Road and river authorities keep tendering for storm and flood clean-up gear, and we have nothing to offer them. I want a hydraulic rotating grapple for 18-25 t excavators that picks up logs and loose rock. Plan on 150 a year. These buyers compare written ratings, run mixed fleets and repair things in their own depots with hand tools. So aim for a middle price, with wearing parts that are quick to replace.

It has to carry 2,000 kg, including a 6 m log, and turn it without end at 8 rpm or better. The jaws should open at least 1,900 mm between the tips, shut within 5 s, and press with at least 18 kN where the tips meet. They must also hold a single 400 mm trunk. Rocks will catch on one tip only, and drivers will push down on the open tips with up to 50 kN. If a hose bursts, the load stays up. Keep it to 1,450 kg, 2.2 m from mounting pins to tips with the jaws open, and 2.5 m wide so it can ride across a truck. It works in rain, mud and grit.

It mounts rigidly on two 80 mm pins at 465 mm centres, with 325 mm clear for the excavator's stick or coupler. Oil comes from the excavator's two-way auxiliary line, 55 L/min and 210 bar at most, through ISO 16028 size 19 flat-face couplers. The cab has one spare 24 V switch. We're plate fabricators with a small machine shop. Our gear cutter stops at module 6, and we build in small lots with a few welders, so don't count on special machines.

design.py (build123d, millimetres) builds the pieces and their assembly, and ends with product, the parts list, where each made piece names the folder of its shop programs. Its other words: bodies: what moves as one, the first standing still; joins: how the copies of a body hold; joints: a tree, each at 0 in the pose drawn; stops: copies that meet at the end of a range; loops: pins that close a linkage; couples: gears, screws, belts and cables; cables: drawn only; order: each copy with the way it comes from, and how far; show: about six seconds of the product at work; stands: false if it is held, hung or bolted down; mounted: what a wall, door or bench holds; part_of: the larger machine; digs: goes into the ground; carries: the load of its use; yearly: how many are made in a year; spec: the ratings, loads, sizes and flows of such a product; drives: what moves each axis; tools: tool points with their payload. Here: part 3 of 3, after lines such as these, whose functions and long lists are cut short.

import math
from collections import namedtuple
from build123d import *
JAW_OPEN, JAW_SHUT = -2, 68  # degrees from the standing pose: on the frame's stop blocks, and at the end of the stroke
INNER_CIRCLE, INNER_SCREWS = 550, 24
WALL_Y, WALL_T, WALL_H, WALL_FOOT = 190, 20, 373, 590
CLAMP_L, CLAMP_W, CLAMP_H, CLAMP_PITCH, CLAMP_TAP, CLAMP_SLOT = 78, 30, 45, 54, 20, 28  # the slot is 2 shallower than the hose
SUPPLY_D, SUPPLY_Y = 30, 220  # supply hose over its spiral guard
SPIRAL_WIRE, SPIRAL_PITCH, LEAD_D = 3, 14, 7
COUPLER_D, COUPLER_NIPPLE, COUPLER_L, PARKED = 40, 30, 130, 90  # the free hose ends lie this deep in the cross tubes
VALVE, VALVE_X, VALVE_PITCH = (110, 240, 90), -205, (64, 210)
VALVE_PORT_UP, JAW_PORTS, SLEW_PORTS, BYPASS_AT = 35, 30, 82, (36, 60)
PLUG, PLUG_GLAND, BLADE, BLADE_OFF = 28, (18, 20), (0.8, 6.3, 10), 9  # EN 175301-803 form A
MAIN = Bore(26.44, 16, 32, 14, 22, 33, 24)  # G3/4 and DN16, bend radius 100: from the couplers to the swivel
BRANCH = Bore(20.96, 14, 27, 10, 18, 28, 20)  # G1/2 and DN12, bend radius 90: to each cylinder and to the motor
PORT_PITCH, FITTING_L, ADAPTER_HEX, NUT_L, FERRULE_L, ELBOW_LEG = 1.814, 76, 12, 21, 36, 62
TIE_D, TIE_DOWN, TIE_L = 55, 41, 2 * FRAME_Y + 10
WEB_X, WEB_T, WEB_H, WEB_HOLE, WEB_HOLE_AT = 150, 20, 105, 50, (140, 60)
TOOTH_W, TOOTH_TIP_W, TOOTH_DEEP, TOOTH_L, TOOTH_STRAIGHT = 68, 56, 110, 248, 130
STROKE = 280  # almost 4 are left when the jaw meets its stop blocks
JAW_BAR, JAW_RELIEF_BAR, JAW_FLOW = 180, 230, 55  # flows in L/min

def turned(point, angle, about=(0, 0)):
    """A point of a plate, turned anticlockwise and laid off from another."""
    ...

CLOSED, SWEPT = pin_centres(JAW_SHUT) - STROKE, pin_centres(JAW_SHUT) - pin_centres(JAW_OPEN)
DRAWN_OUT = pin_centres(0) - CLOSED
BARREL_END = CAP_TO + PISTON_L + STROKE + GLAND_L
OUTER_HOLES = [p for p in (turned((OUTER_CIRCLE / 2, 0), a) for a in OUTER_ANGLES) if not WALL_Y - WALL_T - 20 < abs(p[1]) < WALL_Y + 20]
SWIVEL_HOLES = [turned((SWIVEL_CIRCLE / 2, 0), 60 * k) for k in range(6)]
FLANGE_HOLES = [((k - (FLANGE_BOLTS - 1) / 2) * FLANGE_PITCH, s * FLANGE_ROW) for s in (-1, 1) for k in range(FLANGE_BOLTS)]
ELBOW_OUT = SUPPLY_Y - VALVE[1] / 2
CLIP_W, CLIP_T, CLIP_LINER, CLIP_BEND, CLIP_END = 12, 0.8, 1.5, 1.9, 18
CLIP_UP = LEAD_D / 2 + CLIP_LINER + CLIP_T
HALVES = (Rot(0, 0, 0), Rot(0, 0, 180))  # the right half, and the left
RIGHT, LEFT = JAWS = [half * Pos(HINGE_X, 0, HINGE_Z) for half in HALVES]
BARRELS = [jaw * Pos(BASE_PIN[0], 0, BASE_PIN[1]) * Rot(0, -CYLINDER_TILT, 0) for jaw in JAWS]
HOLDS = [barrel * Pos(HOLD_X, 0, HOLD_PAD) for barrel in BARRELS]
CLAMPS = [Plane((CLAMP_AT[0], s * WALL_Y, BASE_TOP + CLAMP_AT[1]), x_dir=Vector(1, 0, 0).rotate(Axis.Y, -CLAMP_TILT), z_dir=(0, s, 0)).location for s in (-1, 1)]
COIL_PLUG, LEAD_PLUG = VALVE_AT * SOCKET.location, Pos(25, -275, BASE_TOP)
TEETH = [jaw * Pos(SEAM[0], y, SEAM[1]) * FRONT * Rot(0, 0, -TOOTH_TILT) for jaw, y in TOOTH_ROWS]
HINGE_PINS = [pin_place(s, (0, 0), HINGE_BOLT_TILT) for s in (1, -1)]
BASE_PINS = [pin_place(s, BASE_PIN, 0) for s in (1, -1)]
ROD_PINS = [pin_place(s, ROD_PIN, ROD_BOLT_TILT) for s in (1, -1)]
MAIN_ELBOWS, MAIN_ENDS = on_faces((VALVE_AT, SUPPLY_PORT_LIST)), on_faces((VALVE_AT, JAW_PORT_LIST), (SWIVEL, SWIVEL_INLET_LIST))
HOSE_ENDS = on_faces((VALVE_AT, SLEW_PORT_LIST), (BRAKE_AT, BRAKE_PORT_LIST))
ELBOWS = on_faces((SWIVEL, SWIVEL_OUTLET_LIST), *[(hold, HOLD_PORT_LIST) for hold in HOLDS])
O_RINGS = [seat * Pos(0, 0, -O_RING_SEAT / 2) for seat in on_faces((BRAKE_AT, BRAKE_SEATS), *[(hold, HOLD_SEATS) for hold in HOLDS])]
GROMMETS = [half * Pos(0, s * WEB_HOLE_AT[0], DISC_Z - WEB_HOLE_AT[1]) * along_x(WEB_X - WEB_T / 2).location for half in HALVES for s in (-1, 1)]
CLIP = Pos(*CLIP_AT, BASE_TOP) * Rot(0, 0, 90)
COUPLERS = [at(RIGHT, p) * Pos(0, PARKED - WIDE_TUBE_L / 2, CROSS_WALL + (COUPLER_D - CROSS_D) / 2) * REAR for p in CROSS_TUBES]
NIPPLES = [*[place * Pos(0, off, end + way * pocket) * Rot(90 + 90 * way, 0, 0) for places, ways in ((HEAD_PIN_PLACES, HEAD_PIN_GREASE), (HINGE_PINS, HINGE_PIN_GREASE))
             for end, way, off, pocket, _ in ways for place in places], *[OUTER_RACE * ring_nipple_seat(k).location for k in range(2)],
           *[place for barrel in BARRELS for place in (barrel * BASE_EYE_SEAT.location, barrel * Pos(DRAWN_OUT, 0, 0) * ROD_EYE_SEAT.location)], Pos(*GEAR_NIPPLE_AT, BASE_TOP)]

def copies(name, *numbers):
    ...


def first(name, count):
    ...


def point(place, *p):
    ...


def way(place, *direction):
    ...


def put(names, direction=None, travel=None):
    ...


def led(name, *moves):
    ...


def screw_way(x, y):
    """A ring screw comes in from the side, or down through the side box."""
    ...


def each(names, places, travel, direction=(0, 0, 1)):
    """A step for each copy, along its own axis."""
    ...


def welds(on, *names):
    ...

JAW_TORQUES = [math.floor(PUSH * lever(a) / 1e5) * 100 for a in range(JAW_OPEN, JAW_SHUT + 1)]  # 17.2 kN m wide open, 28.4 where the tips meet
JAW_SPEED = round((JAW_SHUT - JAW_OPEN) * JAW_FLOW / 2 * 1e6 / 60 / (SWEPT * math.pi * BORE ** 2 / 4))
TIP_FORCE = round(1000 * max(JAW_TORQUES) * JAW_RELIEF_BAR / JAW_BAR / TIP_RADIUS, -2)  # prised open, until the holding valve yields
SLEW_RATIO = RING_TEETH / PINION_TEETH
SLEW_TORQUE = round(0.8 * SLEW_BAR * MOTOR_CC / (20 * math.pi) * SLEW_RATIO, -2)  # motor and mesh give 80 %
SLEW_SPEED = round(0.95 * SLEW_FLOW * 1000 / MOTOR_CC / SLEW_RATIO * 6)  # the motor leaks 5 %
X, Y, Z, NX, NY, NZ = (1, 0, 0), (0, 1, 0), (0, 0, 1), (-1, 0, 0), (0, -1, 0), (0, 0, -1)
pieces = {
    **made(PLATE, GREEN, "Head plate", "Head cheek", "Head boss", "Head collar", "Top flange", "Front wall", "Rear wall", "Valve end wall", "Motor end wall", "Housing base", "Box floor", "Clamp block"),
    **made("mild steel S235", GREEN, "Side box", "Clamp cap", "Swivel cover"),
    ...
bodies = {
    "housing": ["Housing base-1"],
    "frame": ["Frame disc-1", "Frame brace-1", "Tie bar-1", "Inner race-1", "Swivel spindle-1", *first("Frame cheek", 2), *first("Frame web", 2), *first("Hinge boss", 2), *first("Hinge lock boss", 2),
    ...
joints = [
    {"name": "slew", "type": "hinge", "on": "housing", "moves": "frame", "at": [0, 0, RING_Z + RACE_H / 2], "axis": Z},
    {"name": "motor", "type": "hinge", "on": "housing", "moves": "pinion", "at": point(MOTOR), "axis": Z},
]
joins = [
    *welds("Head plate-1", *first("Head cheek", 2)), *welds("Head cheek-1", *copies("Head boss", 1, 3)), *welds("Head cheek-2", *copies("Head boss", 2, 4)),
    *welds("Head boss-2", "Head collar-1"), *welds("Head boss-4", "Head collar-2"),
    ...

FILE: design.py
order = [
    {"group": "frame", "steps": [
        put("Frame disc-1"), put(first("Frame web", 2), NZ, 150), put("Frame brace-1", NZ, 60), put(first("Cylinder lug", 4), NZ, 180),
        put(copies("Lug boss", 1, 4), NY, 40), put(copies("Lug boss", 2, 3), Y, 40), put(first("Stop block", 4), NZ, 130), put(first("Frame cheek", 2), NZ, 280),
        put(first("Hinge boss", 2), NY, 40), put(first("Hinge lock boss", 2), Y, 40), put("Tie bar-1", NY, TIE_L + 20)]},
    put("@frame"), *each(first("Hose grommet", 4), GROMMETS, 40),
    put(["Inner race-1", "Outer race-1"], Z, 100), put(first("Inner ring screw", INNER_SCREWS), Z, 110),
    {"group": "housing", "steps": [
        put("Housing base-1"), put(["Front wall-1", "Rear wall-1"], Z, 50), put(["Valve end wall-1", "Motor end wall-1"], Z, WALL_H + 10), put("Top flange-1", Z, 50),
        put("Box floor-1", NX, 60), put("Side box-1", NX, 160), *each(first("Clamp block", 2), CLAMPS, 70)]},
    put("@housing", Z, 180), *[led(f"Outer ring screw-{k + 1}", *screw_way(*p)) for k, p in enumerate(OUTER_HOLES)],
    put("Access plug-1", Z, 40), put(f"Grease nipple-{len(NIPPLES)}", Z, 420), put(["Clip band-1", "Clip liner-1"], Z, 420), put("Clip screw-1", Z, 420),
    put(["Swivel spindle-1", "Swivel barrel-1"], Z, 620), put(first("Swivel screw", len(SWIVEL_HOLES)), Z, 530),
    put("Swivel seal-1", Z, 420), put("Swivel cover-1", Z, 420), put(first("Cover screw", 4), Z, 420),
    led("Valve block-1", (0, 0, 140), (115, 0, 0), (0, 0, 300)), put(first("Valve screw", 4), Z, 450),
    {"group": "slew drive", "steps": [
        put(["Slew motor-1", "Motor shaft-1"]), put("Pinion-1", NZ, 70), put("End washer-1", NZ, 20), put("Pinion bolt-1", NZ, 40),
        put(first("O-ring", 2), NX, 10), put("Brake valve-1", NX, 30), put(first("Brake valve screw", 4), NX, 70)]},
    put("@slew drive", Z, 520), put(first("Motor washer", 4), Z, 430), put(first("Motor screw", 4), Z, 430),
    put(first("Hose end", 4), Z, 330), put(first("Main hose end", 4), Z, 330),
    *each(first("Main hose elbow", 2), MAIN_ELBOWS, 100), *[led(f"Hose elbow-{k + 1}", way(ELBOWS[k], 0, 0, 60), (math.copysign(25, ELBOWS[k].position.X), 0, 0), (0, 0, -400)) for k in range(4)],
]
loops, stops, drives, tools = [], [], [], []
for k, (side, size, plate, teeth) in enumerate((("right", "Wide", "Short side plate", (1, 2, 3)), ("left", "Narrow", "Long side plate", (4, 5)))):
    n, two, jaw = k + 1, (2 * k + 1, 2 * k + 2), JAWS[k]
    plates, tubes, lugs = first(plate, 2), first(f"{size} cross tube", 2), copies("Rod lug", *two)
    bosses = copies(f"{size} rod boss", n, 3 - n)  # each at the plate of its rank; the left jaw stands turned round
    hinge, outward, near, far = way(jaw, *Y), way(BARRELS[k], *X), way(jaw, *NY), way(jaw, *Y)
    cylinder, elbows, o_rings = [f"Cylinder barrel-{n}", f"Cylinder rod-{n}"], copies("Hose elbow", *[4 + c for c in two]), copies("O-ring", *[2 + c for c in two])
    bodies[f"{side} jaw"] += [f"Hinge tube-{n}", *copies("Hinge bush", *two), *copies("Hinge wiper", *two), *tubes, *bosses, *lugs, f"{size} belly plate-1", f"{size} guard-1", f"{size} rod pin-1",
                              f"Pin cross bolt-{n + 2}", f"Pin cross nut-{n + 2}", *[c for name in ("Tooth adapter", "Tooth", "Tooth pin") for c in copies(name, *teeth)]]
    bodies[f"{side} barrel"] = [cylinder[0], f"Holding valve-{n}", *copies("Holding valve screw", *range(4 * k + 1, 4 * k + 5)), *elbows, *o_rings, f"Grease nipple-{8 + two[0]}"]
    bodies[f"{side} rod"] = [cylinder[1], f"Grease nipple-{8 + two[1]}"]
    joints += [
        {"name": f"{side} jaw", "type": "hinge", "on": "frame", "moves": f"{side} jaw", "at": point(jaw), "axis": hinge, "range": [JAW_OPEN, JAW_SHUT]},
        {"name": f"{side} swing", "type": "hinge", "on": "frame", "moves": f"{side} barrel", "at": point(BARRELS[k]), "axis": hinge},
        {"name": f"{side} stroke", "type": "slide", "on": f"{side} barrel", "moves": f"{side} rod", "at": point(BARRELS[k], BARREL_END, 0, 0), "axis": outward, "range": [STROKE - SWEPT - DRAWN_OUT, STROKE - DRAWN_OUT]},
    ]
    loops.append({"between": [f"{side} rod", f"{side} jaw"], "at": point(ROD_PINS[k]), "axis": hinge})
    stops += [{"joint": f"{side} jaw", "at": JAW_OPEN, "between": [plates[0], f"Stop block-{two[0]}"]}, {"joint": f"{side} jaw", "at": JAW_SHUT, "between": cylinder}]
    # One pressure serves: rated is its torque at the worst lever and peak at the best, and the brake is the holding valve
    drives.append({"joint": f"{side} jaw", "by": cylinder, "rated": min(JAW_TORQUES), "peak": max(JAW_TORQUES), "speed": JAW_SPEED, "brake": True})
    tools.append({"on": f"Tooth-{teeth[1]}", "at": point(TEETH[teeth[1] - 1], 0, -TOOTH_L, 0), "payload_kg": 1000})  # each jaw bears half of the 2,000 kg
    for p, b, lug_name in zip(plates, bosses, lugs):
        joins += [*welds(p, f"Hinge tube-{n}", *tubes, b, f"{size} belly plate-1", f"{size} guard-1"), *welds(lug_name, b, tubes[0])]
    middle, outer = ([put("Tine-2", far, 380)], [put("Tine packer-1", near, 90), put("Tine packer-2", far, 90), put("Tine-1", near, 50), put("Tine-3", far, 50)]) if side == "right" else ([], [])
    order += [
        {"group": f"{side} jaw", "steps": [
            put(plates[0]), put([f"Hinge tube-{n}", *tubes], far, 130), put(bosses[0], far, 400), put(lugs[0], far, 450), *middle,
            put(lugs[1], far, 300), put(bosses[1], far, 300), put(plates[1], far, 130),
            put(f"{size} belly plate-1", NZ, 200), put(f"{size} guard-1", Z, 150), *outer,
            *each(copies("Tooth adapter", *teeth), [TEETH[t - 1] for t in teeth], 150, NY),
            put(f"Hinge bush-{two[0]}", near, 90), put(f"Hinge bush-{two[1]}", far, 90), put(f"Hinge wiper-{two[0]}", near, 20), put(f"Hinge wiper-{two[1]}", far, 20),
            *each(copies("Tooth", *teeth), [TEETH[t - 1] for t in teeth], 100, NY), put(copies("Tooth pin", *teeth), NY, 80)]},
        {"group": f"{side} cylinder", "steps": [
            put(cylinder), put(o_rings, way(HOLDS[k], *Z), 20), put(f"Holding valve-{n}", way(HOLDS[k], *Z), 30), put(copies("Holding valve screw", *range(4 * k + 1, 4 * k + 5)), way(HOLDS[k], *Z), 60),
            *each(elbows, ELBOWS[3 + two[0]:], 20)]},
        put(f"@{side} cylinder", outward, 160), put(f"Base pin-{n}", NY, 260),
        put(f"Pin cross bolt-{n}", way(BASE_PINS[k], *X), 130), put(f"Pin cross nut-{n}", way(BASE_PINS[k], *NX), 25),
        put(f"@{side} jaw", outward, 900), put(copies("Hinge shim", *two), NZ, 160), put(f"Hinge pin-{n}", NY, 780),
        put(f"Hinge cross bolt-{n}", way(HINGE_PINS[k], *X), 160), put(f"Hinge cross nut-{n}", way(HINGE_PINS[k], *NX), 32),
        put(f"{size} rod pin-1", NY, 560), put(f"Pin cross bolt-{n + 2}", way(ROD_PINS[k], *X), 130), put(f"Pin cross nut-{n + 2}", way(ROD_PINS[k], *NX), 260),
    ]
order += [
    put(first("Hose coupler", 2), NY, PARKED + COUPLER_L + 10), put("Coil plug-1", Z, 200), put("Coil plug screw-1", Z, 200), put("Lead plug-1", Z, 120),
    *each(first("Clamp cap", 2), CLAMPS, 20), put(copies("Clamp screw", 1, 2), NY, 30), put(copies("Clamp screw", 3, 4), Y, 30),
    put("Rating plate-1", NY, 70), put(first("Rating plate screw", 4), NY, 15),
    put("Warning sign-1", NY, 70), put(first("Warning sign screw", 4), NY, 15),
    {"group": "head", "steps": [put("Head plate-1"), put(first("Head cheek", 2), Z, 50), put(copies("Head boss", 1, 3), NY, 40), put(copies("Head boss", 2, 4), Y, 40), put(first("Head collar", 2), Y, 20)]},
    put("@head", Z, 50), *[led(f"Flange bolt-{k + 1}", (0, 0, 83), (0, math.copysign(70, y), 0)) for k, (_, y) in enumerate(FLANGE_HOLES)], put(first("Flange washer", 12), NZ, 40),
    *[led(f"Flange nut-{k + 1}", (0, 0, -33.5), (0, math.copysign(70, y), 0)) for k, (_, y) in enumerate(FLANGE_HOLES)],
    put(first("Head washer", 2), NY, 40), put(first("Head pin", 2), NY, 500), put(first("Head cross bolt", 2), Z, 170), put(first("Head cross nut", 2), NZ, 28),
    *each(first("Grease nipple", len(NIPPLES) - 1), NIPPLES, 20),
]
# The reducing valve allows no peak over the rating, and the brake is the oil that the brake valve traps
drives.insert(0, {"joint": "slew", "by": ["Slew motor-1", "Motor shaft-1"], "rated": SLEW_TORQUE, "peak": SLEW_TORQUE, "speed": SLEW_SPEED, "brake": True})


def run(d, *stations, finish="black rubber"):
    """A hose or lead through stations (body, point) or (body, point, direction); between its neighbours where no direction is given."""
    through = [[s[0], list(s[1]), list(s[2] if len(s) > 2 else (Vector(stations[i + 1][1]) - Vector(s[1])).normalized() + (Vector(s[1]) - Vector(stations[i - 1][1])).normalized())]
               for i, s in enumerate(stations)]
    return {"d": d, "finish": finish, "through": [[body, [round(c, 3) for c in p], [round(c, 5) for c in Vector(v).normalized()]] for body, p, v in through]}


def arch(size, a, b, crown):
    """A hose from one upright hose end over its crown to another."""
    return run(size.hose, ("housing", point(a, 0, 0, FITTING_L), Z), ("housing", *crown), ("housing", point(b, 0, 0, FITTING_L), NZ))


def elbow_end(body, place, direction):
    return (body, point(place, ELBOW_LEG, 0, ELBOW_OUT), way(place, *direction))


def fixed(*points):
    return [("housing", p) for p in points]


def quarter_turns(route):
    """Stations on a route's curve, a quarter of the spiral's pitch apart."""
    for (body, a, u), (_, b, v) in zip(route, route[1:]):
        reach = math.dist(a, b) / 3
        span = Edge.make_bezier(Vector(a), Vector(a) + Vector(u) * reach, Vector(b) - Vector(v) * reach, Vector(b))
        count = round(4 * span.length / SPIRAL_PITCH)
        yield from [(body, span @ (k / count), span % (k / count)) for k in range(count)]


def spiral(stations):
    """The steel wire that guards a hose."""
    radius, out, wire = (SUPPLY_D - SPIRAL_WIRE) / 2, Vector(Z), []
    for body, centre, ahead in stations:
        out = ahead.cross(out).normalized()
        wire.append((body, centre + out * radius, ahead.cross(out) * 2 * math.pi * radius + ahead * SPIRAL_PITCH))
    return run(SPIRAL_WIRE, *wire, finish="zinc steel")


def supply(k, *points, parked):
    """A guarded hose from the valve block through the wall's clamp; the free end is parked in a cross tube until it is coupled to the carrier."""
    y, end = (2 * k - 1) * SUPPLY_Y, COUPLERS[parked]
    route = run(MAIN.hose, elbow_end("housing", MAIN_ELBOWS[k], X), *fixed((-20, y, 1424), (78, y, 1482), (150, y, 1585)),
                *[("housing", point(CLAMPS[k], s * CLAMP_W / 2, 0, CLAMP_H - CLAMP_SLOT / 2), way(CLAMPS[k], *X)) for s in (-1, 1)], *points,
                ("right jaw", point(end, 0, 0, -PARKED - 10), Y), ("right jaw", point(end), Y))["through"]
    stations = list(quarter_turns(route))
    lengths = [[s for s in stations if s[0] == body] for body in ("housing", "right jaw")]
    return [run(MAIN.hose, *lengths[0][:-8:12], lengths[0][-1], *lengths[1][:-8:12], route[-1]), *[spiral(length) for length in lengths]]


def on_jaw(*points):
    return [("right jaw", p) for p in points]


# Supply and circuit. The carrier's two-way auxiliary line (55 L/min, 210 bar at most) comes by the two guarded hoses to the valve block.
#   Coil off: 180 bar goes by two hoses to the swivel, and from its twin outlets by four hoses to both holding valves and cylinders.
#   The jaws shut in 3.8 s and open in 2.4 s, when 88 L/min flow back. They are fed in parallel, so that each settles on the load.
#   Coil on: 120 bar and 32 L/min go by two hoses to the brake valve and the slew motor (48 rpm; 9.7 rpm at the jaws).
#   A prised jaw yields at 230 bar in either mode: its holding valve is vented, and the oil passes the shut spool by a bypass check
#   into the supply hose, and on to the carrier's tank or its 210 bar port relief.
#   One rail: 24 V, 1.5 A from the carrier's fused joystick switch, by the two-core lead and its plug, to the coil and back.
#   There are no boards or sensors. The cab's lock lever stops the oil; holding and brake valves then lock all three axes.
# At work both guarded hoses and the lead run up to the carrier, and only the swivel crosses the endless slew.
# Here they stay stowed as delivered, so the hoses' ends follow the right jaw
COIL_AT, COIL_R, COIL_TURNS = (196, 1484), 76, 3
coiled = [("housing", (x, -244 - 2.2 * q, z), (dx, -0.02, dz)) for q in range(4 * COIL_TURNS + 1)
          for (x, z), (dx, dz) in [(turned((0, COIL_R - 0.8 * q), -90 * q, COIL_AT), turned((1, 0), -90 * q))]]
cables = [
    *supply(0, ("housing", (385, -240, 1600), (0.3, -0.2, -1)), *fixed((430, -305, 1400)),
           *on_jaw((432, -390, 1071), (442, -450, 836), (560, -525, 612), (730, -560, 559), (900, -560, 632)), parked=1),
    *supply(1, ("housing", (385, SUPPLY_Y, 1630), (0.65, 0, -0.75)), *fixed((545, 215, 1435), (720, 200, 1240)),
           *on_jaw((930, 150, 1015), (1070, 20, 888), (1158, -200, 775), (1122, -420, 731), (1025, -542, 750), (902, -550, 850)), parked=0),
    *[arch(BRANCH, HOSE_ENDS[k], HOSE_ENDS[2 + k], ((-6, s * 42, 1762), (1, -s * 0.2, 0))) for k, s in enumerate((-1, 1))],
    *[arch(MAIN, MAIN_ENDS[k], MAIN_ENDS[2 + k], ((VALVE_X / 2, s * JAW_PORTS, 1664), X)) for k, s in enumerate((-1, 1))],
    *[run(BRANCH.hose, elbow_end("frame", ELBOWS[2 * j + k], X), ("frame", point(GROMMETS[2 * j + k]), way(HALVES[j], 1, 0, -0.42)),
          ("frame", point(HALVES[j], 270, s * (WEB_HOLE_AT[0] + 6), 1138), way(HALVES[j], 1, 0, -0.1)), elbow_end(f"{side} barrel", ELBOWS[4 + 2 * j + k], NX))
      for j, side in enumerate(("right", "left")) for k, s in enumerate((-1, 1))],
    run(LEAD_D, ("housing", point(COIL_PLUG, 0, -PLUG / 2 - PLUG_GLAND[1], PLUG / 2), NY), ("housing", (-318, -48, 1520), (0, -0.3, 1)), ("housing", (-277, -70, 1570), (1, -0.4, 0)),
        ("housing", (-170, -130, 1550), (1, -0.1, -0.5)), *[("housing", point(CLIP, 0, y, CLIP_UP), X) for y in (2 * CLIP_W, -CLIP_W)], ("housing", (125, -145, 1425), (0.5, -0.6, 0.6)),
        ("housing", (140, -205, 1470), (0, -1, 0.3)), ("housing", (126, -243, 1520), (0.45, -0.1, 1)), *coiled,
        ("housing", (262, -274, 1480), NZ), ("housing", (165, -262, 1402), (-1, 0, -0.12)), ("housing", point(LEAD_PLUG, 44, 0, 9), NX)),
]

# Both lines, unit by unit: valve block and swivel with the coil off, each holding valve into its cylinder, and the brake valve into the motor.
passages = [ends for k in range(2) for ends in (
    (MAIN_ELBOWS[k], MAIN_ENDS[k], MAIN), *[(MAIN_ENDS[2 + k], ELBOWS[2 * j + k], BRANCH) for j in range(2)],
    *[(ELBOWS[4 + 2 * j + k], O_RINGS[2 + 2 * j + k], BRANCH) for j in range(2)], (HOSE_ENDS[2 + k], O_RINGS[k], BRANCH))]
flows = [{"of": "hydraulic oil", "bar": JAW_BAR, "in": point(a, 0, 0, 6), "out": point(b, 0, 0, 6), "bore": size.way - 2} for a, b, size in passages]

product = {
    "name": "Hydraulic rotating grapple for 18-25 t excavators",
    "yearly": 150,
    "pieces": pieces,
    "bodies": bodies,
    "joins": joins,
    "joints": joints,
    "loops": loops,
    "stops": stops,
    "couples": [{"follows": "motor", "drive": "slew", "ratio": SLEW_RATIO, "between": ["Pinion-1", "Inner race-1"]}],
    "drives": drives,
    "tools": tools,
    "cables": cables,
    "order": order,
    "show": [{"move": {"right jaw": 53, "left jaw": 53}, "seconds": 2.9}, {"move": {"slew": 45}, "seconds": 1}, {"move": {"slew": 0}, "seconds": 1}, {"move": {"right jaw": 0, "left jaw": 0}, "seconds": 1.8}],
    "carries": [{"on": [*first("Tine", 3), *first("Long side plate", 2)], "newtons": 19620}],
    "stands": False,
    "mounted": first("Head pin", 2),
    "part_of": "excavator",
    "digs": first("Tooth", 5),
    "spec": {
        "grams": 1450000,
        "size": [2400, None, 2050],
        "volts": 24, "watts": 36,
        "loads": [{"on": f"Tooth-{k + 1}", "newtons": TIP_FORCE, "at": point(TEETH[k], 0, -TOOTH_L + 20, 0), "way": way(TEETH[k], *X)} for k in (0, 3)],
        "flows": flows,
    },
}
